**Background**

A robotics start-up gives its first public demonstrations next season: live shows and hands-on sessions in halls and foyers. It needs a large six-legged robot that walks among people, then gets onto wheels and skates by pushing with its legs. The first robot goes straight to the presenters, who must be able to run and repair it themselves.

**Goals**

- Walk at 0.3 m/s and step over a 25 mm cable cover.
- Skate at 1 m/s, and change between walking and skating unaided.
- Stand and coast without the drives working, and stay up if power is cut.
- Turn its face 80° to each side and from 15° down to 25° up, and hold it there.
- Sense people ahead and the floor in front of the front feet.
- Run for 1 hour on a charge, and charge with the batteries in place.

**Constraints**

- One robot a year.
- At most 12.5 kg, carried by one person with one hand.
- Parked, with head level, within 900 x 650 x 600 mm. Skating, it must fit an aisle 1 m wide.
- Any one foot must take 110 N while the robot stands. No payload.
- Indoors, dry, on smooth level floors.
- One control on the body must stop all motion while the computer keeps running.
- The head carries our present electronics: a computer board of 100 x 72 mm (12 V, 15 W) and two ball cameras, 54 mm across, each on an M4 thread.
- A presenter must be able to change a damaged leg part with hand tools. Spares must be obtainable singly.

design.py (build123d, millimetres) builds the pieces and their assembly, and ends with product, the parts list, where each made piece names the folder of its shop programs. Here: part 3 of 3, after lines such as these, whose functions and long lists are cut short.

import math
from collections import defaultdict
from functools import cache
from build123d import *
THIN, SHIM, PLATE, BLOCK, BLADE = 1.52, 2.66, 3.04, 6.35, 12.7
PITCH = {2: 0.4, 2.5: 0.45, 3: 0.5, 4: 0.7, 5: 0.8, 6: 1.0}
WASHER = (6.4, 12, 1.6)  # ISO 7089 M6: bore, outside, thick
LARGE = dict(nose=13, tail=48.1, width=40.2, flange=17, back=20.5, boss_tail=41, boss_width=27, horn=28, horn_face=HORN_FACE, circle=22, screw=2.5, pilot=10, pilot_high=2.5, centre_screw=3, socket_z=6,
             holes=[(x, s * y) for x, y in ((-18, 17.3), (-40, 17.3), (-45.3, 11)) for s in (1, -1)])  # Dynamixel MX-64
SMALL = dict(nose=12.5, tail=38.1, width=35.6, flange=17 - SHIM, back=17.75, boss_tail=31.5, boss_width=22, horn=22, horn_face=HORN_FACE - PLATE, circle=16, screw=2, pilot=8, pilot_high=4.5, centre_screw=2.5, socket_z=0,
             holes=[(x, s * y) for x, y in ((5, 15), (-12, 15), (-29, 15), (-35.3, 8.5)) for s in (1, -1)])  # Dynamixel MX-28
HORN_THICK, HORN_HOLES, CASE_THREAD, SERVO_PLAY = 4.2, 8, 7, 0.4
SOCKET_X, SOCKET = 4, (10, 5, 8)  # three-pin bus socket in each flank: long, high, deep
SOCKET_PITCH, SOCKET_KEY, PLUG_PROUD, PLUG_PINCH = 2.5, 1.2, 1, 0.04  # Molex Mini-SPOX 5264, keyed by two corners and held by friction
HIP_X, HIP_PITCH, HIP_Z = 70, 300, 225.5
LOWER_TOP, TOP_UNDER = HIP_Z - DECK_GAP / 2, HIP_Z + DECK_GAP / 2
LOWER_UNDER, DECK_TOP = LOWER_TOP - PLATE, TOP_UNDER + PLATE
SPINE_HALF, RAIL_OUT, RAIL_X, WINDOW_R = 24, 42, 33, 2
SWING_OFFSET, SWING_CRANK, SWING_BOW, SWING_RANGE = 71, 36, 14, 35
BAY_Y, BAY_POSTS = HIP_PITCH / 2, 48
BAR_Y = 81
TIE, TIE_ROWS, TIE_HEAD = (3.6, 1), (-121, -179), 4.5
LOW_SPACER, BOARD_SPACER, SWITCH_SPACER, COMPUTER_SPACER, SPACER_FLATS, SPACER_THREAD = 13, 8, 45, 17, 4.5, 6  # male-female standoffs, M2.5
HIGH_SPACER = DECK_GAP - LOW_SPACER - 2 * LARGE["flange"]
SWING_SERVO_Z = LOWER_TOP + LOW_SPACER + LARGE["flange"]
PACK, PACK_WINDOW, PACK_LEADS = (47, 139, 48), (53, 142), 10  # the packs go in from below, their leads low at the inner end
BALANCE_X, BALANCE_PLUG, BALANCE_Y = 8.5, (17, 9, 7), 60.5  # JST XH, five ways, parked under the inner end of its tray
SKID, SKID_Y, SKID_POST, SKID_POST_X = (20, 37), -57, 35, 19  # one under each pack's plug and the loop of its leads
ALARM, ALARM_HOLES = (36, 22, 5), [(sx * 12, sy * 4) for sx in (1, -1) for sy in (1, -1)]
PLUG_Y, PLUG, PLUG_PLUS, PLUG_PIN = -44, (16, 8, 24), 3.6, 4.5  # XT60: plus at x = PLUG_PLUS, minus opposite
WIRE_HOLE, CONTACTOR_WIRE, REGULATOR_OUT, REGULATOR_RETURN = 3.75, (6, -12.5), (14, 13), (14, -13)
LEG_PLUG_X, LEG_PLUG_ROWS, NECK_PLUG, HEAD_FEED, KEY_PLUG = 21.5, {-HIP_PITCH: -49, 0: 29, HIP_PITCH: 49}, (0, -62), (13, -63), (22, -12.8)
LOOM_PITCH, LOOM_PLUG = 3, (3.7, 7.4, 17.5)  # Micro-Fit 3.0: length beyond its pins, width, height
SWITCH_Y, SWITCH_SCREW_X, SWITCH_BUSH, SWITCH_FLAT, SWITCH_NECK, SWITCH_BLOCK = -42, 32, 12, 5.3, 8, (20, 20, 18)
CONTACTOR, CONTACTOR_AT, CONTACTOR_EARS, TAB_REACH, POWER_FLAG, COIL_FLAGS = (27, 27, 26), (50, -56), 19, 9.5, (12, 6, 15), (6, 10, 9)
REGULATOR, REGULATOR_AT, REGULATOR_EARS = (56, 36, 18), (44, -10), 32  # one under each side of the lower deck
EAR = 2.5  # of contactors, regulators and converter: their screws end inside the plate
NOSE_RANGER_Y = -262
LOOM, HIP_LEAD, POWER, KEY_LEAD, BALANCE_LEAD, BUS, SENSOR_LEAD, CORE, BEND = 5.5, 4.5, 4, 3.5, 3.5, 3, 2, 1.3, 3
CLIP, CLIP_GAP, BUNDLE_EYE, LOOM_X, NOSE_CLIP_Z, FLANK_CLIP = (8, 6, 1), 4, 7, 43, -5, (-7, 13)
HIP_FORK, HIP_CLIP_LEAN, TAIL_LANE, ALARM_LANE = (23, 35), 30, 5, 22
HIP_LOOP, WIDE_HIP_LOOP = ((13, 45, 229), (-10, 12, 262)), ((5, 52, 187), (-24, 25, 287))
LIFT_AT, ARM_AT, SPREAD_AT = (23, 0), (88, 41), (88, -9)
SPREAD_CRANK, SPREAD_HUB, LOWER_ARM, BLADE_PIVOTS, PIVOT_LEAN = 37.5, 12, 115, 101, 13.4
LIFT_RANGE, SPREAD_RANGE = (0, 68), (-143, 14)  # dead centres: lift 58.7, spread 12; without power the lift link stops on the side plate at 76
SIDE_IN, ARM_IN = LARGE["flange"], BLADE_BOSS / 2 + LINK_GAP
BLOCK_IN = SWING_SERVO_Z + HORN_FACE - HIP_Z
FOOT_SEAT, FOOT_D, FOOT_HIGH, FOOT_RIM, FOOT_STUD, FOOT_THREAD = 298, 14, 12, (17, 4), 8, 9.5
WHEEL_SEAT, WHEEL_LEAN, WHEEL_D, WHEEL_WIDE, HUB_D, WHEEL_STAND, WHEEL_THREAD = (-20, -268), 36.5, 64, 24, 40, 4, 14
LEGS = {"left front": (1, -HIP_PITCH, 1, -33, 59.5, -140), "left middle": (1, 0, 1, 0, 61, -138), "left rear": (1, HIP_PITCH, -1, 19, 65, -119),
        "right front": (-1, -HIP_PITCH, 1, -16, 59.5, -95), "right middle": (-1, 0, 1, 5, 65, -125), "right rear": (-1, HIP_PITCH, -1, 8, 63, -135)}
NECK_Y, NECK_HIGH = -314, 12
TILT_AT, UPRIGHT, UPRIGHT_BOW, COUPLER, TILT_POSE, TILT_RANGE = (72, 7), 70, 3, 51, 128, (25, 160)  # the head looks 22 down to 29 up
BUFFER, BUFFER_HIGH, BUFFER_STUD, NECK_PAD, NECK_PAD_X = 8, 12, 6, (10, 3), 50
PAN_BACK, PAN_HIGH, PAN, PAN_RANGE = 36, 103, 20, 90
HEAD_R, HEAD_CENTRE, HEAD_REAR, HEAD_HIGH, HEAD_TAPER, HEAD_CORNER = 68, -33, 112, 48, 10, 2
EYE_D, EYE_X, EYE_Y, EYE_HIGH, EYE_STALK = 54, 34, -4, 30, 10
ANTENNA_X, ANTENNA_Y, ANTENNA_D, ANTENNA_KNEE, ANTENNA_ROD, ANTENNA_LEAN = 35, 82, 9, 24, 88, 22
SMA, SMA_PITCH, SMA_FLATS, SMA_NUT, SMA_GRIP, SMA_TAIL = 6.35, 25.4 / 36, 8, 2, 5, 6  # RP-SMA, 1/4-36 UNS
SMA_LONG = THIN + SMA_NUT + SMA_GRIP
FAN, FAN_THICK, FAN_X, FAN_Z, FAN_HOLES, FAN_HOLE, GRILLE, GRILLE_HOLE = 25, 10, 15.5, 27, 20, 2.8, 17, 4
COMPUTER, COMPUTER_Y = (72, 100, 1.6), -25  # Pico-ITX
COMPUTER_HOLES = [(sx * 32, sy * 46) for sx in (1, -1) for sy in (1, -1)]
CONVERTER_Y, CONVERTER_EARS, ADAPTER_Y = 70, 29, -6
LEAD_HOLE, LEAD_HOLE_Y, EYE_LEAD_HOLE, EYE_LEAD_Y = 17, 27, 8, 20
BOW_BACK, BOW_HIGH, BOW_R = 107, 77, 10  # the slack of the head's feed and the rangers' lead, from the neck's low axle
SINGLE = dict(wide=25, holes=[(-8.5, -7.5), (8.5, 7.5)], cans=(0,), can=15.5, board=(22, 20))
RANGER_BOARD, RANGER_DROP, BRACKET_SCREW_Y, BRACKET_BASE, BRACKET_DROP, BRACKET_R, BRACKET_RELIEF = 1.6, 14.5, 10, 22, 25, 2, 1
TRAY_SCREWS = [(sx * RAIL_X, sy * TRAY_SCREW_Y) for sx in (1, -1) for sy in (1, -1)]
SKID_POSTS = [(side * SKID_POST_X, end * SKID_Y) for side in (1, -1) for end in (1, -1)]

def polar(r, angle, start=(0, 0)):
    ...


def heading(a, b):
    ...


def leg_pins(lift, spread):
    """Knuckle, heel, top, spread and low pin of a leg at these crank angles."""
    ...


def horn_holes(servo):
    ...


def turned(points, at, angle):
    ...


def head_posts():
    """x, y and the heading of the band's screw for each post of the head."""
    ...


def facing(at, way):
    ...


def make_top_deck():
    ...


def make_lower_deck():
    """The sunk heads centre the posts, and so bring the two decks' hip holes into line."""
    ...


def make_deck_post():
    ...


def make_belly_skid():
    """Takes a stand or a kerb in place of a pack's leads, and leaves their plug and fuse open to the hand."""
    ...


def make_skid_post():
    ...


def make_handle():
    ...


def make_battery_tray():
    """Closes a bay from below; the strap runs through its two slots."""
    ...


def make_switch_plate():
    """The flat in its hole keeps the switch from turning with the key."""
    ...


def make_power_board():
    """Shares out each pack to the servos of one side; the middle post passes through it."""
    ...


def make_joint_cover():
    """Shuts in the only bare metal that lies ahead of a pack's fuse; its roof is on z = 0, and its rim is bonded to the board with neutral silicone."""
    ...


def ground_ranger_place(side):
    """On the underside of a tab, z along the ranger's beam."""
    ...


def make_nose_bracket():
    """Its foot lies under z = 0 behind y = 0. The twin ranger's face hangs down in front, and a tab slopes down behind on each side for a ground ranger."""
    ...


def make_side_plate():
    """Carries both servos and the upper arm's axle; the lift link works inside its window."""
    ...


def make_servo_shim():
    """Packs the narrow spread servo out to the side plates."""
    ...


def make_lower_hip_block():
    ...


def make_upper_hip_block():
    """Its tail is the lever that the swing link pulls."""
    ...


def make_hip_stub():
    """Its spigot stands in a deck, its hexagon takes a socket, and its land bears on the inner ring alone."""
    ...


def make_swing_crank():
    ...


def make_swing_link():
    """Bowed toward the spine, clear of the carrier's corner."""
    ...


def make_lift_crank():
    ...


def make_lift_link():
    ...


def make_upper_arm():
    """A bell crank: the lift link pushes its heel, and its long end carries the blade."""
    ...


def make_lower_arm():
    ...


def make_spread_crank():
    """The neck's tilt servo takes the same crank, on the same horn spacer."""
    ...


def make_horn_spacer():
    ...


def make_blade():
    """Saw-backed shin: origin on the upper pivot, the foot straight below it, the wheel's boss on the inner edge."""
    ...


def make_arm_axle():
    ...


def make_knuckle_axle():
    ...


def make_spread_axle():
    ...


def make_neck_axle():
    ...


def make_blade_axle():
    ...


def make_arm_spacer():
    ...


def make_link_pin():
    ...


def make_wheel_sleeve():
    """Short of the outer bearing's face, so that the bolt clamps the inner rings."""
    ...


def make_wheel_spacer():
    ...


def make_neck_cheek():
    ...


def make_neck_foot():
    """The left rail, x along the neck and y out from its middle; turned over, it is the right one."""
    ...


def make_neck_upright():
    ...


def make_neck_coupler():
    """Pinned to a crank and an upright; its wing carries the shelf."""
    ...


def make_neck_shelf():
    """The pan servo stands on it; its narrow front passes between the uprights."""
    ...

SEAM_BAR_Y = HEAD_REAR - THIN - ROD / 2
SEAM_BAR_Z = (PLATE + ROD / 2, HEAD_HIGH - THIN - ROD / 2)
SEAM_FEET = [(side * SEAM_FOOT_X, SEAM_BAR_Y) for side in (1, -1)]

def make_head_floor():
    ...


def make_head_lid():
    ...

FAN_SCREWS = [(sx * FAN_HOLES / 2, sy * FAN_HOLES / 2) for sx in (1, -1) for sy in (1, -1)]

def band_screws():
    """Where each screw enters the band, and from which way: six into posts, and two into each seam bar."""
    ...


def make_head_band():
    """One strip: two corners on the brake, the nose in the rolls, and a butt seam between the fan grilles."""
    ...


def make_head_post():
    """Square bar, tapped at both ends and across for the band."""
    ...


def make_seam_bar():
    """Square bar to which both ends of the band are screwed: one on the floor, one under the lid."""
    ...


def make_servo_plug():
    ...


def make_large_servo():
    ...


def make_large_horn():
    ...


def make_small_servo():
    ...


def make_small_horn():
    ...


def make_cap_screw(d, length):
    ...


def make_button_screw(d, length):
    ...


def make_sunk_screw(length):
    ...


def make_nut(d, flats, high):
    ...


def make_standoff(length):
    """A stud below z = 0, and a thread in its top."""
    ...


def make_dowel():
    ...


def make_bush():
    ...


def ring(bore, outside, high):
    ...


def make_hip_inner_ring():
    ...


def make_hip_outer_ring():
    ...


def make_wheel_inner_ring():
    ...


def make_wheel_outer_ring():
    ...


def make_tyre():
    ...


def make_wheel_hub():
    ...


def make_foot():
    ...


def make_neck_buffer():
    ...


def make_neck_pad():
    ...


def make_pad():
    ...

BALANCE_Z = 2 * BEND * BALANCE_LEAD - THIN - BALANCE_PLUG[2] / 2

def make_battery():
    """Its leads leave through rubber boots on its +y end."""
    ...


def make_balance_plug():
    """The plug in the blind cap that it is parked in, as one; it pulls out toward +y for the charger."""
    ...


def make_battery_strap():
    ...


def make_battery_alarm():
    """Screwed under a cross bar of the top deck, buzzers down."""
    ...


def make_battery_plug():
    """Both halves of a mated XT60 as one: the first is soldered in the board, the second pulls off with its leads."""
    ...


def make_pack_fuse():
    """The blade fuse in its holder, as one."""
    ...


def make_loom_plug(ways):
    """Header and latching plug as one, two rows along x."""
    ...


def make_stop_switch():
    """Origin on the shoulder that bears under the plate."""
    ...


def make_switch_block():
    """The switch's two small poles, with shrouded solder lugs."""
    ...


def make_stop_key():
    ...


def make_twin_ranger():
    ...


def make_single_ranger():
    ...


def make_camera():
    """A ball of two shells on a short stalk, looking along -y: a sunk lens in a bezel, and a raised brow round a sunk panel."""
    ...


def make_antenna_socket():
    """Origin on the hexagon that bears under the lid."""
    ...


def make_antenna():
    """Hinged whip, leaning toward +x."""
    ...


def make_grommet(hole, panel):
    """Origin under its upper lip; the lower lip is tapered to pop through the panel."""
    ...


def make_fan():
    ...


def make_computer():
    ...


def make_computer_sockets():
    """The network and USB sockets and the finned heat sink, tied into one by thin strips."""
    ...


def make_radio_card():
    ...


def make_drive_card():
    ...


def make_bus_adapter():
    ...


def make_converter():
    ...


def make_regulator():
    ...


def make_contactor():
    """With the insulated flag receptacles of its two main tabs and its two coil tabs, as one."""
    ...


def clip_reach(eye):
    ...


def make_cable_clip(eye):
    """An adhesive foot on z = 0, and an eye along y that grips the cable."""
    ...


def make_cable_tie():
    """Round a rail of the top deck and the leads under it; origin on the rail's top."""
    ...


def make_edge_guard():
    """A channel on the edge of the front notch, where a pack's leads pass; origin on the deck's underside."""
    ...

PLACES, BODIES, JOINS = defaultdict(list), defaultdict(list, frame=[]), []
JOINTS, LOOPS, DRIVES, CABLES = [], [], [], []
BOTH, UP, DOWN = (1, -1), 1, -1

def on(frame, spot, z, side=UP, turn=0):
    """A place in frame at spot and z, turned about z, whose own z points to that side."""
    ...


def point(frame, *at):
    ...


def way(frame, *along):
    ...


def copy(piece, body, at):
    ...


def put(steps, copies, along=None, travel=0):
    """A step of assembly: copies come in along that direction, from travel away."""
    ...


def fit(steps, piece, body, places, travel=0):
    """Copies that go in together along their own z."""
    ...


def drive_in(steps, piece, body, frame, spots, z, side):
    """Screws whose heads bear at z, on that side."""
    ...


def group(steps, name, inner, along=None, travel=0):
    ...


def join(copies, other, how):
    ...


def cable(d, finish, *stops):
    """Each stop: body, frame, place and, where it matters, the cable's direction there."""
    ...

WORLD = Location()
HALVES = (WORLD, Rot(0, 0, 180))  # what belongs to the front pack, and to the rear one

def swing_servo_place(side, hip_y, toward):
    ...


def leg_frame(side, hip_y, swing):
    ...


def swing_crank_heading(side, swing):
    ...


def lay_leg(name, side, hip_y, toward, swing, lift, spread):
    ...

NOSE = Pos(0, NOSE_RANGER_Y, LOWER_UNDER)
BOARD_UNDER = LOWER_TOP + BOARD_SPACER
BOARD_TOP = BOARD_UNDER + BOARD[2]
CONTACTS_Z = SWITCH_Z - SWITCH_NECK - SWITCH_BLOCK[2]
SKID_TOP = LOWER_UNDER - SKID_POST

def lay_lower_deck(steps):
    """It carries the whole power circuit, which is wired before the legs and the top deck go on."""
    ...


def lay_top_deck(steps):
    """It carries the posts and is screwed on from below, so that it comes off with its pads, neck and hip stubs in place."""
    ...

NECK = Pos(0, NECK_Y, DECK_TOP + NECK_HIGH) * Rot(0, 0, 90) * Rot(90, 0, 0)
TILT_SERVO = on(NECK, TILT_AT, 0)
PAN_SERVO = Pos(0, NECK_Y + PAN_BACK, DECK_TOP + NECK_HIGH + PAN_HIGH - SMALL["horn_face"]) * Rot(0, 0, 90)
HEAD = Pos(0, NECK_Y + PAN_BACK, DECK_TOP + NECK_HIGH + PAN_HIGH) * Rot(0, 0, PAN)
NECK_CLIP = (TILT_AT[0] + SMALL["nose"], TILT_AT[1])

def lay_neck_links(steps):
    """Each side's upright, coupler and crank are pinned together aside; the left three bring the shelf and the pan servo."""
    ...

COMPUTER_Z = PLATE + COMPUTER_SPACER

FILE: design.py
def lay_head(steps):
    posts, inner = head_posts(), []
    floor = fit(inner, "Head floor", "head", [HEAD])[0]
    join(fit(inner, "Large grommet", "head", [on(HEAD, (0, LEAD_HOLE_Y), PLATE)], 10), floor, "snap")
    fit(inner, "Head post", "head", [on(HEAD, (x, y), PLATE, UP, turn) for x, y, turn in posts], 10)
    fit(inner, "Seam bar", "head", [on(HEAD, (0, SEAM_BAR_Y), SEAM_BAR_Z[0])], 10)
    drive_in(inner, "Button screw M3x8", "head", HEAD, [post[:2] for post in posts] + SEAM_FEET, 0, DOWN)
    fit(inner, "Converter", "head", [on(HEAD, (0, CONVERTER_Y), PLATE)], 50)
    drive_in(inner, "Cap screw M2.5x5", "head", HEAD, [(side * CONVERTER_EARS, CONVERTER_Y) for side in BOTH], PLATE + EAR, UP)
    join(fit(inner, "Bus adapter", "head", [on(HEAD, (27, ADAPTER_Y), PLATE)], 50), floor, "glue")  # on foam tape
    group(steps, "head floor", inner, [0, 0, 1], 40)
    drive_in(steps, "Cap screw M2x6", "head", HEAD, horn_holes(SMALL), PLATE, UP)

    inner, at = [], on(HEAD, (0, COMPUTER_Y), COMPUTER_Z)
    board, _ = put(inner, [copy("Computer", "head", at), copy("Computer sockets", "head", at * Pos(0, 0, COMPUTER[2]))])
    # Both cards plug into sockets under the board and are glued down there
    join(fit(inner, "Drive card", "head", [on(at, (-17, -12), 0, DOWN)], 10) + fit(inner, "Radio card", "head", [on(at, (17, -24), 0, DOWN)], 10), board, "glue")
    fit(steps, "Computer spacer", "head", [on(at, spot, -COMPUTER_SPACER) for spot in COMPUTER_HOLES], 50)
    group(steps, "computer", inner, [0, 0, 1], 50)
    drive_in(steps, "Cap screw M2.5x6", "head", at, COMPUTER_HOLES, COMPUTER[2], UP)

    inner = []
    fit(inner, "Head band", "head", [HEAD])
    for side in BOTH:
        grille = HEAD * Pos(side * FAN_X, HEAD_REAR, FAN_Z) * Rot(-90, 0, 0)
        fit(inner, "Fan", "head", [on(grille, (0, 0), -THIN, DOWN)], 20)
        drive_in(inner, "Button screw M2.5x14", "head", grille, FAN_SCREWS, 0, UP)
        fit(inner, "Nut M2.5", "head", [on(grille, spot, -THIN - FAN_THICK, DOWN) for spot in FAN_SCREWS], 8)
    fit(inner, "Seam bar", "head", [on(HEAD, (0, SEAM_BAR_Y), SEAM_BAR_Z[1])], 10)
    for spot, along in band_screws():
        if spot[2] == SEAM_BAR_Z[1]:
            fit(inner, "Button screw M2.5x6", "head", [HEAD * facing(spot, along)], 10)
    group(steps, "head band", inner, [0, 0, 1], 60)
    for spot, along in band_screws():
        if spot[2] < SEAM_BAR_Z[1]:
            fit(steps, "Button screw M2.5x6", "head", [HEAD * facing(spot, along)], 10)

    inner, under = [], HEAD_HIGH - THIN
    lid = fit(inner, "Head lid", "head", [HEAD * Pos(0, 0, under)])[0]
    join(fit(inner, "Small grommet", "head", [on(HEAD, (side * EYE_X, EYE_LEAD_Y), HEAD_HIGH) for side in BOTH], 10), lid, "snap")
    eyes, whips = [(side * EYE_X, EYE_Y) for side in BOTH], [(side * ANTENNA_X, ANTENNA_Y) for side in BOTH]
    fit(inner, "Camera", "head", [on(HEAD, spot, HEAD_HIGH) for spot in eyes], 10)
    drive_in(inner, "Button screw M4x8", "head", HEAD, eyes, under, DOWN)
    fit(inner, "Antenna socket", "head", [on(HEAD, spot, under) for spot in whips], -12)
    fit(inner, "Antenna nut", "head", [on(HEAD, spot, HEAD_HIGH) for spot in whips], 10)
    group(steps, "head lid", inner, [0, 0, 1], 30)
    drive_in(steps, "Button screw M3x6", "head", HEAD, [post[:2] for post in posts], HEAD_HIGH, UP)
    fit(steps, "Antenna", "head", [on(HEAD, spot, HEAD_HIGH + SMA_NUT, UP, turn) for spot, turn in zip(whips, (0, 180))], 12)


def lay_packs(steps):
    for k, half in enumerate(HALVES, 1):
        inner, at = [], half * Pos(0, -BAY_Y, LOWER_UNDER)
        tray = fit(inner, "Battery tray", "frame", [at * Pos(0, 0, -THIN)])[0]
        pack = fit(inner, "Battery", "frame", [at], 20)[0]
        strap = copy("Battery strap", "frame", at)
        inner.append({"put": [strap], "in_place": "tied"})
        join([tray, pack], strap, "tie")
        join(fit(inner, "Balance plug", "frame", [at * Pos(BALANCE_X, BALANCE_Y, -THIN - BALANCE_PLUG[2])], -10), tray, "glue")
        group(steps, f"pack {k}", inner, [0, 0, 1], -75)
        drive_in(steps, "Button screw M3x5", "frame", at, TRAY_SCREWS, -THIN, DOWN)


def lay_skids(steps):
    fit(steps, "Belly skid", "frame", [half * Pos(0, SKID_Y, SKID_TOP - PLATE) for half in HALVES], -30)
    drive_in(steps, "Sunk screw M3x10", "frame", WORLD, SKID_POSTS, SKID_TOP - PLATE, DOWN)


def lay_out():
    """Builds the robot in order, and gives the steps."""
    steps = []
    lay_lower_deck(steps)
    for name, (side, hip_y, toward, swing, *_) in LEGS.items():
        group(steps, f"{name} leg", lay_leg(name, *LEGS[name]), [0, 0, 1], 320)
        spots = turned(horn_holes(LARGE), (side * HIP_X, hip_y + toward * SWING_OFFSET), swing_crank_heading(side, swing))
        drive_in(steps, "Cap screw M2.5x6", f"{name} swing crank", WORLD, spots, HIP_Z + BLOCK_IN + PLATE, UP)
    lay_top_deck(steps)
    lay_neck_links(steps)
    lay_head(steps)
    lay_packs(steps)
    lay_skids(steps)
    lay_cables()
    return steps


# ================================================================ cables
# PACK A (front) and PACK B (rear), 13.2 to 16.8 V, are never joined: A feeds the left legs and the tilt, B the right legs and the pan.
#   Each pack's own two leads loop to its XT60 plug and 40 A fuse between the lower deck and a skid; a cover shuts in their joints on the board.
#   Its balance lead feeds nothing, and ends in a plug parked under its tray. A charger takes this plug and the XT60 from below. No other plug is an XT60.
# The key switch has three places: off; computer; and run. It carries no drive's current. Its 5 A poles close HEAD at computer and run, and COILS at run.
#   With the key off, only open contacts and the diodes' leakage hang on the packs. Its lead of four 0.35 mm2 cores plugs into the board.
# COILS, 0.3 A: from HEAD behind its cut-off, through the key, on two cores to each contactor, which has its own suppressor diode.
#   Leaving run, the cut-off or a broken lead drops both contactors, and so cuts all twenty drives.
# SERVO A and SERVO B, 14.8 V at most, 40 A each: the pack through its 70 A contactor and its own regulator, which shuts down at 13.2 V,
#   on 4 mm2 leads. With its ten servos all stalled a side draws 6 x 5.2 + 4 x 1.7 = 38 A; walking, 3 to 5 A.
#   Nothing is chained: each servo has its own resettable fuse (6 A large, 2 A small), its own 8 A plug contacts and its own cores (0.75 mm2 large, 0.35 small).
#   A loom has 4 x 0.75 + 3 x 0.35 mm2, 4.9 across in a 5.5 sleeve; a hip lead 2 x 0.75 + 3 x 0.35, 4.1 in 4.5; a tail 3 x 0.35, 2.8 in 3.
#   At the forks each 0.75 core is spliced to two of 0.35, so a large servo is fed at both its sockets, 2.6 A at each 3 A contact. Tilt and pan have a lead each.
#   One data core joins all twenty, and runs on from the pan servo to the bus adapter. Each servo holds its driver and encoder; none has a brake.
#   The alarms, 10 mA each, are spliced to the tilt's lead (A) and the pan's (B), behind contactor and 2 A fuse; they sound at 13.8 V.
# HEAD, 1.5 A: either pack through a diode, a 2.5 A fuse, the key and the board's cut-off at 13.2 V; two cores up the neck to the converter.
# 12 V, 3 A: converter to computer. 5 V, 2 A: converter to both fans; the computer's sockets feed cameras, rangers and bus adapter.
#   The rangers share a lead of six 0.08 mm2 cores, which forks into a plugged tail for each. It, the neck plug and the head's feed are all that is unplugged to lift the top deck.
# The antennas' coaxial leads end on the radio card.
BLACK, RED = "black rubber", "#c0281e plastic"
X, Y, Z = (1, 0, 0), (0, 1, 0), (0, 0, 1)
PLUGGED = BOARD_TOP + LOOM_PLUG[2]
PACK_END, PACK_TOP = PACK[1] / 2 - BAY_Y, LOWER_UNDER + PACK[2]


def back(direction):
    return tuple(-v for v in direction)


def fixed(x, y, z, *along):
    return "frame", WORLD, (x, y, z), *along


def in_head(x, y, z, *along):
    return "head", HEAD, (x, y, z), *along

def bent(d, body, frame, *corners):
    """The stops of a lead that runs straight between corners, and rounds each at its least radius."""
    spots = [Vector(corner) for corner in corners]
    runs = [(b - a).normalized() for a, b in zip(spots, spots[1:])]
    stops = [(spots[0], runs[0])]
    for spot, before, after in zip(spots[1:], runs, runs[1:]):
        reach = BEND * d * math.tan(math.radians(before.get_angle(after)) / 2)
        stops += [(spot - before * reach, before), (spot + after * reach, after)]
    stops.append((spots[-1], runs[-1]))
    return [(body, frame, tuple(at), tuple(along)) for k, (at, along) in enumerate(stops) if not k or (at - stops[k - 1][0]).length > 0.2]


def lead(d, finish, body, frame, *corners):
    cable(d, finish, *bent(d, body, frame, *corners))


def out_of(d, plug, along, target):
    """A plug's back, and the corner at which a lead that has left it straight turns toward a target."""
    along, radius = Vector(along), BEND * d
    gap = Vector(target) - Vector(plug) - along
    ahead = gap.dot(along)
    aside = (gap - along * ahead).length - radius
    turn = math.pi - math.atan2(ahead, aside) - math.acos(radius / math.hypot(ahead, aside))
    return [tuple(plug), tuple(Vector(plug) + along * (1 + radius * math.tan(turn / 2)))]


def plug_back(kind, flank):
    """Where a lead leaves the plug in that flank of a servo."""
    return SOCKET_X, flank * (kind["width"] / 2 + PLUG_PROUD), kind["socket_z"]


def lay_leg_cables(name, side, hip_y, toward):
    """The loom runs from its plug to the swing servo's nose, and feeds both its sockets. The rest crosses the hip in a loop between two clips, and forks into three tails."""
    carrier, leg, at = f"{name} carrier", leg_frame(side, hip_y, LEGS[name][3]), swing_servo_place(side, hip_y, toward)
    flank, plug = side * toward, (side * LEG_PLUG_X, LEG_PLUG_ROWS[hip_y], PLUGGED)
    nose, beside = LARGE["nose"] + clip_reach(LOOM), LARGE["width"] / 2 + clip_reach(HIP_LEAD)
    _, plug_y, plug_z = plug_back(LARGE, 1)

    def by_servo(*corners):
        return [point(at, x, flank * y, z) for x, y, z in corners]

    fork, z = (nose, 4, NOSE_CLIP_Z), SWING_SERVO_Z + NOSE_CLIP_Z
    if hip_y:
        end, low = -toward, LOWER_TOP + clip_reach(LOOM)
        corner = HIP_PITCH - SWING_OFFSET - (HIP_X - LOOM_X) + nose * math.sqrt(2)
        run = [(side * x, end * y, high) for x, y, high in ((LOOM_X - 16, 78, PLUGGED + 12), (LOOM_X, 98, z + 8), (LOOM_X, 136, low), (LOOM_X, 160, low), (LOOM_X, 186, z), (LOOM_X, corner, z))]
        branch = [(side * LOOM_X, end * 192, z), (side * LOOM_X, end * 196, z)]
    else:
        run = by_servo((nose, -29, NOSE_CLIP_Z))
        branch = by_servo((nose + 19, -20, 9), (nose + 8, -27, 7))
    lead(LOOM, BLACK, "frame", WORLD, *out_of(LOOM, plug, Z, run[0]), *run, *by_servo(fork))
    lead(BUS, BLACK, "frame", WORLD, *out_of(BUS, *by_servo((SOCKET_X, -plug_y, plug_z)), way(at, 0, -flank, 0), branch[1]), *branch[::-1])
    for colour, pin in ((RED, 0), (BLACK, 1)):  # two loose cores, which lie close to the flank that the leg swings toward
        bend = (nose - 1 - 2 * pin, plug_y + 4 - pin, plug_z + 2 - 10 * pin)
        lead(CORE, colour, "frame", WORLD, *by_servo(*out_of(CORE, (SOCKET_X + (pin - 1) * SOCKET_PITCH, plug_y, plug_z), Y, bend), bend, (nose, fork[1] + 5, 1 - 3 * pin), fork))

    across, radius = SIDE_IN - clip_reach(HIP_LEAD), BEND * HIP_LEAD
    over, split = HIP_FORK[1] + radius, (*HIP_FORK, across)
    cable(HIP_LEAD, BLACK, *bent(HIP_LEAD, "frame", WORLD, *by_servo(fork, (nose, beside - 3, NOSE_CLIP_Z), (FLANK_CLIP[0], beside, NOSE_CLIP_Z), (FLANK_CLIP[0], beside, TOP_UNDER - SWING_SERVO_Z))),
          *[fixed(side * (HIP_X + x), hip_y + toward * y, HIP_Z + over, (*polar(1, 90 - side * (90 - toward * turn)), 0)) for x, y, turn in (HIP_LOOP if flank > 0 else WIDE_HIP_LOOP)],
          *bent(HIP_LEAD, carrier, leg, (HIP_FORK[0] - radius, over, across), (HIP_FORK[0], over, across), split))

    socket_u, nose_u, spread_v = LIFT_AT[0] + SOCKET_X, LIFT_AT[0] + LARGE["nose"] + clip_reach(BUS), SPREAD_AT[1] - SOCKET_X
    lead(BUS, BLACK, carrier, leg, *out_of(BUS, (socket_u, plug_y, plug_z), Y, split), split)
    shoulder, under = HIP_FORK[1] - BEND * BUS - 1, -plug_y - BEND * BUS - 1
    for lane, last in ((-TAIL_LANE, [(nose_u, under, -TAIL_LANE), (socket_u, under, plug_z), (socket_u, -plug_y, plug_z)]),
                       (TAIL_LANE, [(nose_u, spread_v, TAIL_LANE), (nose_u + 18, spread_v, 0), (SPREAD_AT[0] + plug_back(SMALL, -1)[1], spread_v, 0)])):
        lead(BUS, BLACK, carrier, leg, split, (HIP_FORK[0], shoulder, across), (nose_u, shoulder, lane), *last)


def lay_power_cables():
    """The packs' own leads, the only ones ahead of a fuse, stay between the deck and the skids. None of these leads touches the top deck."""
    root, plug, radius = LOWER_UNDER + PACK_LEADS, BOARD_UNDER - PLUG[2], BEND * POWER
    balance, parked, turn = LOWER_UNDER + BALANCE_Z, LOWER_UNDER - THIN - BALANCE_PLUG[2] / 2, PACK_END + BEND * BALANCE_LEAD
    for half in HALVES:
        for colour, x in ((RED, PLUG_PLUS), (BLACK, -PLUG_PLUS)):
            lead(POWER, colour, "frame", half, (x, PACK_END, root), (x, PACK_END + radius, root), (x, PACK_END + radius, plug - radius), (x, PLUG_Y, plug - radius), (x, PLUG_Y, plug))
        lead(BALANCE_LEAD, BLACK, "frame", half, *[(BALANCE_X, y, z) for y, z in ((PACK_END, balance), (turn, balance), (turn, parked), (BALANCE_Y - BAY_Y + BALANCE_PLUG[1] / 2, parked))])

    (tab_x, tab_y), tabs, under = CONTACTOR_AT, LOWER_TOP + CONTACTOR[2], LOWER_UNDER - REGULATOR[2] / 2
    flag, coil, inlet, drop = tabs + POWER_FLAG[2] - 3.5, tabs + COIL_FLAGS[2] / 2, tab_x + TAB_REACH, tab_y - POWER_FLAG[0] / 2 - radius
    for side in BOTH:
        for d, colour, corners in (
                (POWER, RED, [(*CONTACTOR_WIRE, BOARD_TOP), (*CONTACTOR_WIRE, flag + 14), (tab_x - TAB_REACH, -26, flag), (tab_x - TAB_REACH, tab_y + POWER_FLAG[0] / 2, flag)]),
                (POWER, RED, [(inlet, tab_y - POWER_FLAG[0] / 2, flag), (inlet, drop, flag), (inlet, drop, under), (inlet, REGULATOR_AT[1] - REGULATOR[0] / 2, under)]),
                (BUS, BLACK, [(SWITCH_BLOCK[0] / 2, SWITCH_Y - 7, coil), (30, tab_y - TAB_REACH, coil), (tab_x - COIL_FLAGS[1] / 2, tab_y - TAB_REACH, coil)]),
                *[(POWER, colour, [(REGULATOR_AT[0] - REGULATOR[1] / 2, y, under), (x, y, under), (x, y, BOARD_UNDER)]) for colour, (x, y) in ((RED, REGULATOR_OUT), (BLACK, REGULATOR_RETURN))]):
            lead(d, colour, "frame", WORLD, *[(side * x, y, z) for x, y, z in corners])
    lugs = (4, SWITCH_Y + SWITCH_BLOCK[1] / 2, CONTACTS_Z + SWITCH_BLOCK[2] - 5)
    lead(KEY_LEAD, BLACK, "frame", WORLD, *out_of(KEY_LEAD, (*KEY_PLUG, PLUGGED), Z, lugs), lugs)


def lay_head_cables():
    """Three leads are tied under the front rails. Two of them and the rangers' rise through the clip behind the neck, and hang in a bow that is long enough for all of tilt and pan."""
    lid, tied = HEAD_HIGH - THIN, TOP_UNDER - BUS / 2
    clip_y, clip_z = NECK_Y + NECK_CLIP[0] + clip_reach(BUNDLE_EYE), DECK_TOP + NECK_HIGH + NECK_CLIP[1]
    rail_x, splice_y = SPINE_HALF + 2, TIE_ROWS[0] + 4

    def under_rail(start, side, lane):
        x = side * (rail_x + lane * (BUS + 0.4))
        return start, (*start[:2], PLUGGED + 7), (x - side * 12, -76, PACK_TOP + 6), (x - side * 5, -103, tied - 2), (x, TIE_ROWS[0] + 7, tied), (x, TIE_ROWS[1] - 6, tied)

    def through_clip(x, y):
        return (3 * x, -203, DECK_TOP + 4), (x, clip_y + y, clip_z - 12), (x, clip_y + y, clip_z + 3)

    def in_neck(x, y, z, *along):
        return "neck", NECK, (x, y, z), *along

    def in_bow(z):
        return in_neck(BOW_BACK, BOW_HIGH, z, Y), in_neck(BOW_BACK - BOW_R, BOW_HIGH + BOW_R, z, back(X))

    def through_floor(x, y):
        return in_head(x, LEAD_HOLE_Y + y, -3, Z), in_head(x, LEAD_HOLE_Y + y, PLATE, Z)

    tilt_plug = point(TILT_SERVO, *plug_back(SMALL, -1))
    lead(BUS, BLACK, "frame", WORLD, *under_rail((BUS, NECK_PLUG[1], PLUGGED), 1, 0), (14, -192, tied - 9), (0, tilt_plug[1], tied - 9), tilt_plug)
    cable(BUS, BLACK, *bent(BUS, "frame", WORLD, *under_rail((-BUS, NECK_PLUG[1], PLUGGED), -1, 0), (-10, -193, tied), *through_clip(-1.6, -0.9)),
          in_neck(90, 70, -10, (-0.4, 0.9, -0.3)), in_neck(54, 83, -30, back(X)), ("neck", PAN_SERVO, plug_back(SMALL, 1), back(Y)))
    cable(BUS, BLACK, ("neck", PAN_SERVO, plug_back(SMALL, -1), back(Y)), in_neck(54, 82, 34, X), in_neck(101, 75, 24, (0, -0.53, -0.85)), *through_floor(3.5, -2), in_head(14, LEAD_HOLE_Y - 2, 13.5, X),
          in_head(27, ADAPTER_Y + 18, 8, back(Y)))
    cable(BUS, RED, *bent(BUS, "frame", WORLD, *under_rail((*HEAD_FEED, BOARD_TOP + 2), 1, 1), (13, -195, tied), *through_clip(1.6, -0.9)),
          *in_bow(2), *through_floor(0, 3.5), in_head(0, LEAD_HOLE_Y + 16, 14, Y), in_head(0, CONVERTER_Y - 16, 14, Y))

    alarm, hung = TOP_UNDER - ALARM[2] / 2, TOP_UNDER - clip_reach(BUS)
    lead(BUS, BLACK, "frame", WORLD, (rail_x, splice_y, tied), (12, -103, alarm), (12, -BAR_Y - ALARM[1] / 2, alarm))
    lead(BUS, BLACK, "frame", WORLD, (-rail_x, splice_y, tied), (-rail_x, -95, tied), (-ALARM_LANE, -60, hung), (-ALARM_LANE, 35, hung), (-12, 58, alarm), (-12, BAR_Y - ALARM[1] / 2, alarm))

    riser, joint = NOSE_RANGER_Y - RANGER_BOARD - BEND * BUS - 1, LOWER_TOP + 16
    lead(SENSOR_LEAD, BLACK, "frame", WORLD, (0, NOSE_RANGER_Y - RANGER_BOARD, LOWER_UNDER - 5.5), (0, riser, LOWER_UNDER - 5.5), (0, riser, joint))
    ranger = [(0, riser, joint), (0, riser, joint + 8), (-8, -232, PACK_TOP + 4), (0, -190, PACK_TOP + 4), (0, -190, DECK_TOP + 2)]
    cable(BUS, BLACK, *bent(BUS, "frame", WORLD, *ranger, *through_clip(0, 1.9)[1:]), *in_bow(-5), *through_floor(-3.5, 0), in_head(-3.5, 22, COMPUTER_Z, Z))
    for side in BOTH:
        x, y, z = point(NOSE * ground_ranger_place(side), -side * SINGLE["board"][0] / 2, 0, RANGER_BOARD)
        lead(SENSOR_LEAD, BLACK, "frame", WORLD, (x, y, z), (side * 16, y, z), (side * 12, y - 11, LOWER_TOP + 6), (0, riser, joint))

    cable(2, RED, in_head(12, CONVERTER_Y - 16, 16, back(Y)), in_head(12, 38, 21), in_head(12, COMPUTER_Y + COMPUTER[1] / 2, COMPUTER_Z + 1, back(Y)))
    cable(2, BLACK, in_head(27, ADAPTER_Y - 18, 8, back(Y)), in_head(36, -36, 10), in_head(47, -28, 24, Z), in_head(31.5, -17, 32, back(X)))
    for side in BOTH:
        cable(1.5, BLACK, in_head(side * (FAN_X + 4), CONVERTER_Y + 16, FAN_Z - 11.7, Y), in_head(side * (FAN_X + 4), HEAD_REAR - THIN - FAN_THICK, FAN_Z - 11.7, Y))
        cable(2.5, BLACK, in_head(side * EYE_X, EYE_Y + 16, HEAD_HIGH + 9, (0, 1, -1)), in_head(side * EYE_X, EYE_LEAD_Y, lid, back(Z)), in_head(side * EYE_X, 12, 34), in_head(side * 28, -4, COMPUTER_Z + 4, (0, -1, -1)))
        cable(1.2, BLACK, in_head(side * ANTENNA_X, ANTENNA_Y, lid - SMA_TAIL, back(Z)), in_head(side * 30, 55, 28), in_head(side * 18, 30, 16.5),
              in_head(12 + side * 5, -8, 15), in_head(12 + side * 5, COMPUTER_Y - 10.5, COMPUTER_Z - 2, back(Y)))


def lay_cables():
    for name, leg in LEGS.items():
        lay_leg_cables(name, *leg[:3])
    lay_power_cables()
    lay_head_cables()


TRIPODS = (("left front", "right middle", "left rear"), ("right front", "left middle", "right rear"))
PAIRS = (("left front", "right rear"), ("right front", "left rear"), ("left middle", "right middle"))
LOCK, RAISED, WALK_SPREAD, WIDE_SPREAD, STRIDE = 59.5, 15, -111, -92, 20
CROUCH = ((30, -94), (18, -96), (4, -103))  # lift and spread cranks that let the body down 45 with the feet staying where they stand
# Lift and spread cranks on the wheels. The stroke from in to out keeps the body level, and the feet 8 to 11 above the floor; out is locked at both cranks.
LANDING, SKATE_IN, SKATE_OUT, TOE = (LOCK, -15), (40, -20), (LOCK, 12), 8
LOOKS = ((-10, 140), (-50, 150), (-20, 115), (20, 75), (45, 100), (0, TILT_POSE))  # pan and tilt crank


def stance(names, swing=None, lift=None, spread=None):
    """Joint values that bring these legs to a swing and to crank angles."""
    move = {}
    for name in names:
        side, _, _, *drawn = LEGS[name]
        for joint, wanted, now, sign in zip(("swing", "lift", "spread"), (swing, lift, spread), drawn, (side, 1, 1)):
            if wanted is not None:
                move[f"{name} {joint}"] = sign * (wanted - now)
    return move


def walk():
    """Three steps of the tripod gait, ending with all legs square and wide, while the head looks about."""
    first, second = TRIPODS
    moves = [{**stance(first, 0, RAISED, WALK_SPREAD), **{f"{name} swing": LEGS[name][0] * STRIDE / 2 for name in second}},
             {**stance(first, -STRIDE, LOCK), **{f"{name} swing": LEGS[name][0] * STRIDE for name in second}},
             {**stance(second, 0, RAISED, WIDE_SPREAD), **stance(first, 0)},
             {**stance(second, -STRIDE, LOCK), **stance(first, STRIDE)},
             {**stance(first, STRIDE / 2, RAISED, WIDE_SPREAD), **stance(second, -STRIDE / 2)},
             {**stance(first, 0, LOCK), **stance(second, 0)}]
    return [({**move, "head pan": pan - PAN, "neck tilt": tilt - TILT_POSE}, 0.35) for move, (pan, tilt) in zip(moves, LOOKS)]


def onto_wheels():
    """The lift servos crouch to the wheels' height; then two legs at a time spread in the air and come down locked. No foot is dragged, and it gets up the same way."""
    moves = [(stance(LEGS, None, *cranks), 0.2) for cranks in CROUCH]
    for pair in PAIRS:
        moves += [(stance(pair, None, LIFT_RANGE[0], LANDING[1]), 0.45), (stance(pair, None, *LANDING), 0.25)]
    return moves


def wheel_reach(lift, spread):
    """How far out from its hip a tyre touches the floor."""
    _, _, top, _, low = leg_pins(lift, spread)
    crown = turned([(WHEEL_STAND + WHEEL_WIDE / 2, HUB_D / 2)], WHEEL_SEAT, 180 - WHEEL_LEAN)
    return turned(crown, top, heading(top, low) + 90 - PIVOT_LEAN)[0][0]


def skate():
    """The cranks push the wheels out while these are toed out, and draw them in while toed in; a full stroke rolls the robot 140 forward."""
    moves, before, turn = [], LANDING, 0
    for toe, cranks in ((TOE, SKATE_OUT), (-TOE, SKATE_IN)) * 2 + ((TOE, SKATE_OUT),):
        turn += math.degrees((wheel_reach(*cranks) - wheel_reach(*before)) / math.tan(math.radians(toe)) / (WHEEL_D / 2))
        moves += [(stance(LEGS, toe), 0.1), ({**stance(LEGS, None, *cranks), **{f"{name} wheel": -leg[0] * round(turn) for name, leg in LEGS.items()}}, 0.3)]
        before = cranks
    return moves


def show():
    return [{"move": move, "seconds": seconds} for move, seconds in walk() + onto_wheels() + skate()]


# ================================================================ pieces
def made(material, finish, *names):
    return {name: {"folder": name.lower().replace(" ", "_"), "material": material, "finish": finish} for name in names}


def bought(what, finish, grams, **more):
    return {"bought": what, "finish": finish, "grams": grams, **more}


def thread(d, start, end, male=False, pitch=None):
    return {"male": male, "d": d, "pitch": pitch or PITCH[d], "from": list(start), "to": list(end)}


def servo_pieces(size, kind, what, grams):
    """The case and the output of one servo, with their tapped holes."""
    case = [thread(2.5, (x, y, side * kind["flange"]), (x, y, side * (kind["flange"] - CASE_THREAD))) for x, y in kind["holes"] for side in BOTH]
    horn = [thread(kind["screw"], (x, y, side * kind["horn_face"]), (x, y, side * (kind["horn_face"] - HORN_THICK))) for x, y in horn_holes(kind) for side in BOTH]
    tip = kind["horn_face"] + kind["pilot_high"]
    horn += [thread(kind["centre_screw"], (0, 0, side * tip), (0, 0, side * (tip - CASE_THREAD))) for side in BOTH]
    return {f"{size} servo": bought(what, "black plastic", grams - 12, threads=case), f"{size} horn": bought(what, "#55565a paint", 12, threads=horn)}


def standoff(length):
    threads = [thread(2.5, (0, 0, 0), (0, 0, -SPACER_THREAD), True), thread(2.5, (0, 0, length), (0, 0, length - SPACER_THREAD))]
    return bought(f"male-female hexagon standoff M2.5 x {length:.0f}, nickel-plated brass", "steel", round(0.14 * length, 1), threads=threads)


def pieces():
    alloy, blue, green = "aluminium 6061-T6", "#232850 anodised aluminium", "#1d5a3c plastic"
    standards = {"Cap": "ISO4762", "Button": "ISO7380", "Sunk": "ISO10642"}
    wheel, hip, switch, computer = "inline skate wheel 64 x 24", "flanged ball bearing F688 8x16x5", "key switch, off-computer-run, two poles 5 A 24 V DC", "Pico-ITX computer 1.8 GHz 12 V 15 W"
    return {
        **made(alloy, blue, "Top deck", "Lower deck", "Side plate", "Servo shim", "Upper hip block", "Lower hip block", "Swing crank", "Swing link", "Lift crank", "Lift link",
               "Upper arm", "Lower arm", "Spread crank", "Horn spacer", "Blade", "Neck cheek", "Neck foot", "Neck upright", "Neck coupler", "Neck shelf",
               "Head floor", "Head lid", "Battery tray", "Switch plate", "Belly skid"),
        **made(alloy, "aluminium", "Deck post", "Skid post", "Arm spacer", "Head post", "Seam bar", "Wheel spacer"),
        **made("aluminium 5052-H32", "aluminium", "Head band"),
        **made("aluminium 5052-H32", blue, "Nose bracket"),
        **made("aluminium 6063-T6", "aluminium", "Handle"),
        **made("stainless steel 303", "stainless steel", "Arm axle", "Knuckle axle", "Spread axle", "Blade axle", "Neck axle", "Link pin", "Hip stub", "Wheel sleeve"),
        **made("FR4", green, "Power board"),
        **made("ABS V0", "black plastic", "Joint cover"),
        **servo_pieces("Large", LARGE, "Dynamixel MX-64T servo 14.8 V 5.2 A 200:1, with horn and idler", 126),
        **servo_pieces("Small", SMALL, "Dynamixel MX-28T servo 14.8 V 1.7 A 193:1, with horn and idler", 72),
        "Servo plug": bought("Mini-SPOX 5264 plug housing, 3 ways, 3 A a contact", "#e8e6dc plastic", 0.4, material="PA6"),
        "Bush": bought("flanged plain bush iglidur GFM-0810-04", "dark grey plastic", 0.3, material="acetal (POM)"),
        **{f"{name} spacer": standoff(length) for name, length in (("Low", LOW_SPACER), ("High", HIGH_SPACER), ("Board", BOARD_SPACER), ("Switch", SWITCH_SPACER), ("Computer", COMPUTER_SPACER))},
        "Dowel": {"bought": "ISO2338 2x6"}, "Neck pad": {"bought": "FOOT 10x3"}, "Wheel washer": {"bought": "ISO7089 M6", "finish": "stainless steel"},
        "Neck buffer": bought("rubber buffer 8 x 12, 70 Shore A, on a steel stud M3", "black rubber", 1.5, threads=[thread(3, (0, 0, 0), (0, 0, -BUFFER_STUD), True)]),
        "Hip inner ring": bought(hip, "steel", 1.5), "Hip outer ring": bought(hip, "steel", 3),
        "Wheel inner ring": {"bought": "BEARING 608"}, "Wheel outer ring": {"bought": "BEARING 608"},
        "Tyre": bought(wheel, "#62645e plastic", 42, material="TPU"), "Wheel hub": bought(wheel, "black plastic", 18, material="PA6"),  # the tyre is urethane cast on the hub
        "Foot": bought("rubber-tipped steel stud foot 14 x 12, M4", "black rubber", 4, threads=[thread(4, (0, 0, 0), (0, 0, -FOOT_STUD), True)]),
        "Battery": bought("hard-case LiPo battery pack 4S 14.8 V 5000 mAh 40C, with balance lead", "#2c2c2e plastic", 540),
        "Balance plug": bought("JST XH balance plug, 5 ways, in a self-adhesive blind cap", "#e8e6dc plastic", 1.5, material="PA6"),
        "Battery strap": bought("hook-and-loop battery strap 25 wide", "#4a4a4c fabric", 6, material="fabric"),
        "Battery alarm": bought("two-wire LiPo low-voltage protection alarm 4S, set to 13.8 V, 10 mA", "dark grey plastic", 9, threads=[thread(2, (x, y, 0), (x, y, ALARM[2])) for x, y in ALARM_HOLES]),
        "Battery plug": bought("XT60 plug pair 60 A", "#e0b020 plastic", 7), "Pack fuse": bought("ATO blade fuse 40 A in its board holder", "#d87020 plastic", 5),
        "Leg plug": bought("Micro-Fit 3.0 plug pair, 8 ways, 8 A a contact", "black plastic", 3), "Neck plug": bought("Micro-Fit 3.0 plug pair, 6 ways, 8 A a contact", "black plastic", 2.5),
        "Key plug": bought("Micro-Fit 3.0 plug pair, 4 ways, 8 A a contact", "black plastic", 2),
        "Contactor": bought("flange-mount maxi power relay, one make contact 70 A at 14 V and 50 A at 24 V DC, coil 9 to 18 V 90 ohm with suppressor diode", "black plastic", 44),
        "Stop switch": bought(switch, "#c0281e plastic", 12, threads=[thread(SWITCH_BUSH, (0, 0, 0), (0, 0, 8), True, 1)]), "Stop key": bought(switch, "#c0281e plastic", 4),
        "Switch block": bought(switch, "#2448d0 plastic", 14), "Switch nut": bought("panel nut M12x1", "steel", 2, threads=[thread(SWITCH_BUSH, (0, 0, 0), (0, 0, 2.5), False, 1)]),
        "Pad": bought("self-adhesive hook-and-loop pad 15 x 16", "#66686c fabric", 0.3, material="fabric"),
        "Twin ranger": bought("ultrasonic ranger sensor, twin transducer, 5 V 35 mA", "dark grey plastic", 9),
        "Single ranger": bought("ultrasonic ranger sensor, single transducer, 5 V 3 mA", "black plastic", 5),
        "Camera": bought("HD ball camera USB 5 V 1 W", "black plastic", 55, threads=[thread(4, (0, 0, 0), (0, 0, 8))]),
        "Antenna": bought("hinged 2.4 GHz antenna, RP-SMA", "black plastic", 11, threads=[thread(SMA, (0, 0, 0), (0, 0, SMA_GRIP + 1), False, SMA_PITCH)]),
        "Antenna socket": bought("RP-SMA panel socket with coaxial lead", "brass", 3, threads=[thread(SMA, (0, 0, 0), (0, 0, SMA_LONG), True, SMA_PITCH)]),
        "Antenna nut": bought("SMA panel nut 1/4-36", "steel", 0.4, threads=[thread(SMA, (0, 0, 0), (0, 0, SMA_NUT), False, SMA_PITCH)]),
        "Nut M2": {"bought": "ISO4032 M2"}, "Nut M2.5": {"bought": "ISO4032 M2.5"},
        **{f"{name} clip": bought(f"self-adhesive nylon cable clip {eye}", "black plastic", 0.3, material="PA6") for name, eye in (("Tail", BUS), ("Cable", HIP_LEAD), ("Loom", LOOM), ("Bundle", BUNDLE_EYE))},
        "Cable tie": bought("nylon cable tie 3.6 wide", "black plastic", 0.3, material="PA6"), "Edge guard": bought("rubber edge trim for 3 mm plate, cut to length", "black rubber", 1, material="rubber"),
        "Regulator": bought("step-down regulator, 18 V in, set to 14.8 V and passing what is less, 40 A, 50 A peak, with low-voltage cut-off at 13.2 V", "black paint", 90),
        "Large grommet": bought("cable grommet 17 for a 3 mm panel", "black rubber", 0.5, material="rubber"), "Small grommet": bought("cable grommet 8 for a 1.5 mm panel", "black rubber", 0.2, material="rubber"),
        "Fan": bought("fan 25 x 25 x 10, 5 V 0.5 W", "black plastic", 7),
        "Computer": bought(computer, green, 70), "Computer sockets": bought(computer, "aluminium", 85),
        "Drive card": bought("mSATA solid-state drive 32 GB", green, 7), "Radio card": bought("mini PCIe wireless card", green, 4),
        "Bus adapter": bought("USB to three-wire servo bus adapter", "black plastic", 5),
        "Converter": bought("DC-DC converter 12 to 18 V in, 12 V 3 A and 5 V 2 A out", "black plastic", 45),
        **{name: {"bought": f"{standards[name.split()[0]]} {name.split()[-1]}", "finish": "stainless steel"} for name in PLACES if " screw " in name},
    }


def copies(name, piece):
    return [place * piece for place in PLACES[name]]


if __name__ == "__main__":
    order = lay_out()
    assembly = Compound(children=[
        *copies("Lower deck", make_lower_deck()),  # Lower deck
        *copies("Power board", make_power_board()),  # Power board
        *copies("Battery plug", make_battery_plug()),  # Battery plug
        *copies("Pack fuse", make_pack_fuse()),  # Pack fuse
        *copies("Leg plug", make_loom_plug(8)),  # Leg plug
        *copies("Neck plug", make_loom_plug(6)),  # Neck plug
        *copies("Key plug", make_loom_plug(4)),  # Key plug
        *copies("Joint cover", make_joint_cover()),  # Joint cover
        *copies("Edge guard", make_edge_guard()),  # Edge guard
        *copies("Board spacer", make_standoff(BOARD_SPACER)),  # Board spacer
        *copies("Regulator", make_regulator()),  # Regulator
        *copies("Contactor", make_contactor()),  # Contactor
        *copies("Switch spacer", make_standoff(SWITCH_SPACER)),  # Switch spacer
        *copies("Skid post", make_skid_post()),  # Skid post
        *copies("Belly skid", make_belly_skid()),  # Belly skid
        *copies("Low spacer", make_standoff(LOW_SPACER)),  # Low spacer
        *copies("Large servo", make_large_servo()),  # Large servo
        *copies("Large horn", make_large_horn()),  # Large horn
        *copies("Servo plug", make_servo_plug()),  # Servo plug
        *copies("Tail clip", make_cable_clip(BUS)),  # Tail clip
        *copies("Cable clip", make_cable_clip(HIP_LEAD)),  # Cable clip
        *copies("Loom clip", make_cable_clip(LOOM)),  # Loom clip
        *copies("Deck post", make_deck_post()),  # Deck post
        *copies("Nose bracket", make_nose_bracket()),  # Nose bracket
        *copies("Twin ranger", make_twin_ranger()),  # Twin ranger
        *copies("Nut M2", make_nut(2, 4, 1.6)),  # Nut M2
        *copies("Side plate", make_side_plate()),  # Side plate
        *copies("Servo shim", make_servo_shim()),  # Servo shim
        *copies("Small servo", make_small_servo()),  # Small servo
        *copies("Small horn", make_small_horn()),  # Small horn
        *copies("Upper hip block", make_upper_hip_block()),  # Upper hip block
        *copies("Hip outer ring", make_hip_outer_ring()),  # Hip outer ring
        *copies("Hip inner ring", make_hip_inner_ring()),  # Hip inner ring
        *copies("Dowel", make_dowel()),  # Dowel
        *copies("Hip stub", make_hip_stub()),  # Hip stub
        *copies("Lower hip block", make_lower_hip_block()),  # Lower hip block
        *copies("Blade", make_blade()),  # Blade
        *copies("Bush", make_bush()),  # Bush
        *copies("Foot", make_foot()),  # Foot
        *copies("Wheel hub", make_wheel_hub()),  # Wheel hub
        *copies("Tyre", make_tyre()),  # Tyre
        *copies("Wheel outer ring", make_wheel_outer_ring()),  # Wheel outer ring
        *copies("Wheel inner ring", make_wheel_inner_ring()),  # Wheel inner ring
        *copies("Wheel sleeve", make_wheel_sleeve()),  # Wheel sleeve
        *copies("Wheel spacer", make_wheel_spacer()),  # Wheel spacer
        *copies("Wheel washer", ring(*WASHER)),  # Wheel washer
        *copies("Blade axle", make_blade_axle()),  # Blade axle
        *copies("Upper arm", make_upper_arm()),  # Upper arm
        *copies("Arm spacer", make_arm_spacer()),  # Arm spacer
        *copies("Arm axle", make_arm_axle()),  # Arm axle
        *copies("Lower arm", make_lower_arm()),  # Lower arm
        *copies("Spread axle", make_spread_axle()),  # Spread axle
        *copies("Lift link", make_lift_link()),  # Lift link
        *copies("Knuckle axle", make_knuckle_axle()),  # Knuckle axle
        *copies("Lift crank", make_lift_crank()),  # Lift crank
        *copies("Horn spacer", make_horn_spacer()),  # Horn spacer
        *copies("Spread crank", make_spread_crank()),  # Spread crank
        *copies("Swing link", make_swing_link()),  # Swing link
        *copies("Link pin", make_link_pin()),  # Link pin
        *copies("Swing crank", make_swing_crank()),  # Swing crank
        *copies("Top deck", make_top_deck()),  # Top deck
        *copies("Handle", make_handle()),  # Handle
        *copies("High spacer", make_standoff(HIGH_SPACER)),  # High spacer
        *copies("Switch plate", make_switch_plate()),  # Switch plate
        *copies("Stop switch", make_stop_switch()),  # Stop switch
        *copies("Switch block", make_switch_block()),  # Switch block
        *copies("Switch nut", make_nut(SWITCH_BUSH, 15, 2.5)),  # Switch nut
        *copies("Stop key", make_stop_key()),  # Stop key
        *copies("Neck cheek", make_neck_cheek()),  # Neck cheek
        *copies("Neck foot", make_neck_foot()),  # Neck foot
        *copies("Bundle clip", make_cable_clip(BUNDLE_EYE)),  # Bundle clip
        *copies("Neck axle", make_neck_axle()),  # Neck axle
        *copies("Neck pad", make_neck_pad()),  # Neck pad
        *copies("Neck buffer", make_neck_buffer()),  # Neck buffer
        *copies("Cable tie", make_cable_tie()),  # Cable tie
        *copies("Pad", make_pad()),  # Pad
        *copies("Neck coupler", make_neck_coupler()),  # Neck coupler
        *copies("Neck upright", make_neck_upright()),  # Neck upright
        *copies("Neck shelf", make_neck_shelf()),  # Neck shelf
        *copies("Head floor", make_head_floor()),  # Head floor
        *copies("Large grommet", make_grommet(LEAD_HOLE, PLATE)),  # Large grommet
        *copies("Head post", make_head_post()),  # Head post
        *copies("Seam bar", make_seam_bar()),  # Seam bar
        *copies("Single ranger", make_single_ranger()),  # Single ranger
        *copies("Converter", make_converter()),  # Converter
        *copies("Bus adapter", make_bus_adapter()),  # Bus adapter
        *copies("Computer", make_computer()),  # Computer
        *copies("Computer sockets", make_computer_sockets()),  # Computer sockets
        *copies("Drive card", make_drive_card()),  # Drive card
        *copies("Radio card", make_radio_card()),  # Radio card
        *copies("Computer spacer", make_standoff(COMPUTER_SPACER)),  # Computer spacer
        *copies("Head band", make_head_band()),  # Head band
        *copies("Fan", make_fan()),  # Fan
        *copies("Nut M2.5", make_nut(2.5, 5, 2)),  # Nut M2.5
        *copies("Head lid", make_head_lid()),  # Head lid
        *copies("Small grommet", make_grommet(EYE_LEAD_HOLE, THIN)),  # Small grommet
        *copies("Camera", make_camera()),  # Camera
        *copies("Antenna socket", make_antenna_socket()),  # Antenna socket
        *copies("Antenna nut", make_nut(SMA, SMA_FLATS, SMA_NUT)),  # Antenna nut
        *copies("Antenna", make_antenna()),  # Antenna
        *copies("Battery tray", make_battery_tray()),  # Battery tray
        *copies("Battery", make_battery()),  # Battery
        *copies("Battery strap", make_battery_strap()),  # Battery strap

        *copies("Balance plug", make_balance_plug()),  # Balance plug
        *copies("Battery alarm", make_battery_alarm()),  # Battery alarm
        *copies("Button screw M2.5x6", make_button_screw(2.5, 6)),  # Button screw M2.5x6
        *copies("Button screw M2.5x8", make_button_screw(2.5, 8)),  # Button screw M2.5x8
        *copies("Button screw M2.5x10", make_button_screw(2.5, 10)),  # Button screw M2.5x10
        *copies("Button screw M2.5x14", make_button_screw(2.5, 14)),  # Button screw M2.5x14
        *copies("Button screw M3x5", make_button_screw(3, 5)),  # Button screw M3x5
        *copies("Button screw M3x6", make_button_screw(3, 6)),  # Button screw M3x6
        *copies("Button screw M3x8", make_button_screw(3, 8)),  # Button screw M3x8
        *copies("Button screw M4x8", make_button_screw(4, 8)),  # Button screw M4x8
        *copies("Button screw M4x10", make_button_screw(4, 10)),  # Button screw M4x10
        *copies("Button screw M4x12", make_button_screw(4, 12)),  # Button screw M4x12
        *copies("Button screw M5x10", make_button_screw(5, 10)),  # Button screw M5x10
        *copies("Button screw M6x40", make_button_screw(6, 40)),  # Button screw M6x40
        *copies("Cap screw M2x6", make_cap_screw(2, 6)),  # Cap screw M2x6
        *copies("Cap screw M2x10", make_cap_screw(2, 10)),  # Cap screw M2x10
        *copies("Cap screw M2.5x5", make_cap_screw(2.5, 5)),  # Cap screw M2.5x5
        *copies("Cap screw M2.5x6", make_cap_screw(2.5, 6)),  # Cap screw M2.5x6
        *copies("Cap screw M2.5x8", make_cap_screw(2.5, 8)),  # Cap screw M2.5x8
        *copies("Cap screw M2.5x10", make_cap_screw(2.5, 10)),  # Cap screw M2.5x10
        *copies("Cap screw M2.5x20", make_cap_screw(2.5, 20)),  # Cap screw M2.5x20
        *copies("Sunk screw M3x10", make_sunk_screw(10)),  # Sunk screw M3x10
    ])
    product = {
        "name": "Skating hexapod",
        "yearly": 1,
        "pieces": pieces(),
        "bodies": BODIES,
        "joins": JOINS,
        "joints": JOINTS,
        "loops": LOOPS,
        "drives": DRIVES,
        "stops": [{"joint": "neck tilt", "at": TILT_RANGE[1] - TILT_POSE, "between": [next(one for one in BODIES["tilt crank"] if one.startswith("Spread crank")), "Neck buffer-1"]}],
        "balances": True,  # it walks; it also stands without power, on the lift cranks' dead centres
        "cables": CABLES,
        "order": order,
        "show": show(),
        "spec": {"grams": 11000, "volts": 14.8, "run_hours": 1,
                 "loads": [{"on": "Foot-2", "newtons": 110, "way": [0, 0, 1], "at": point(PLACES["Foot"][1], 0, 0, FOOT_HIGH)}]},  # twice a middle leg's share of the tripod
    }
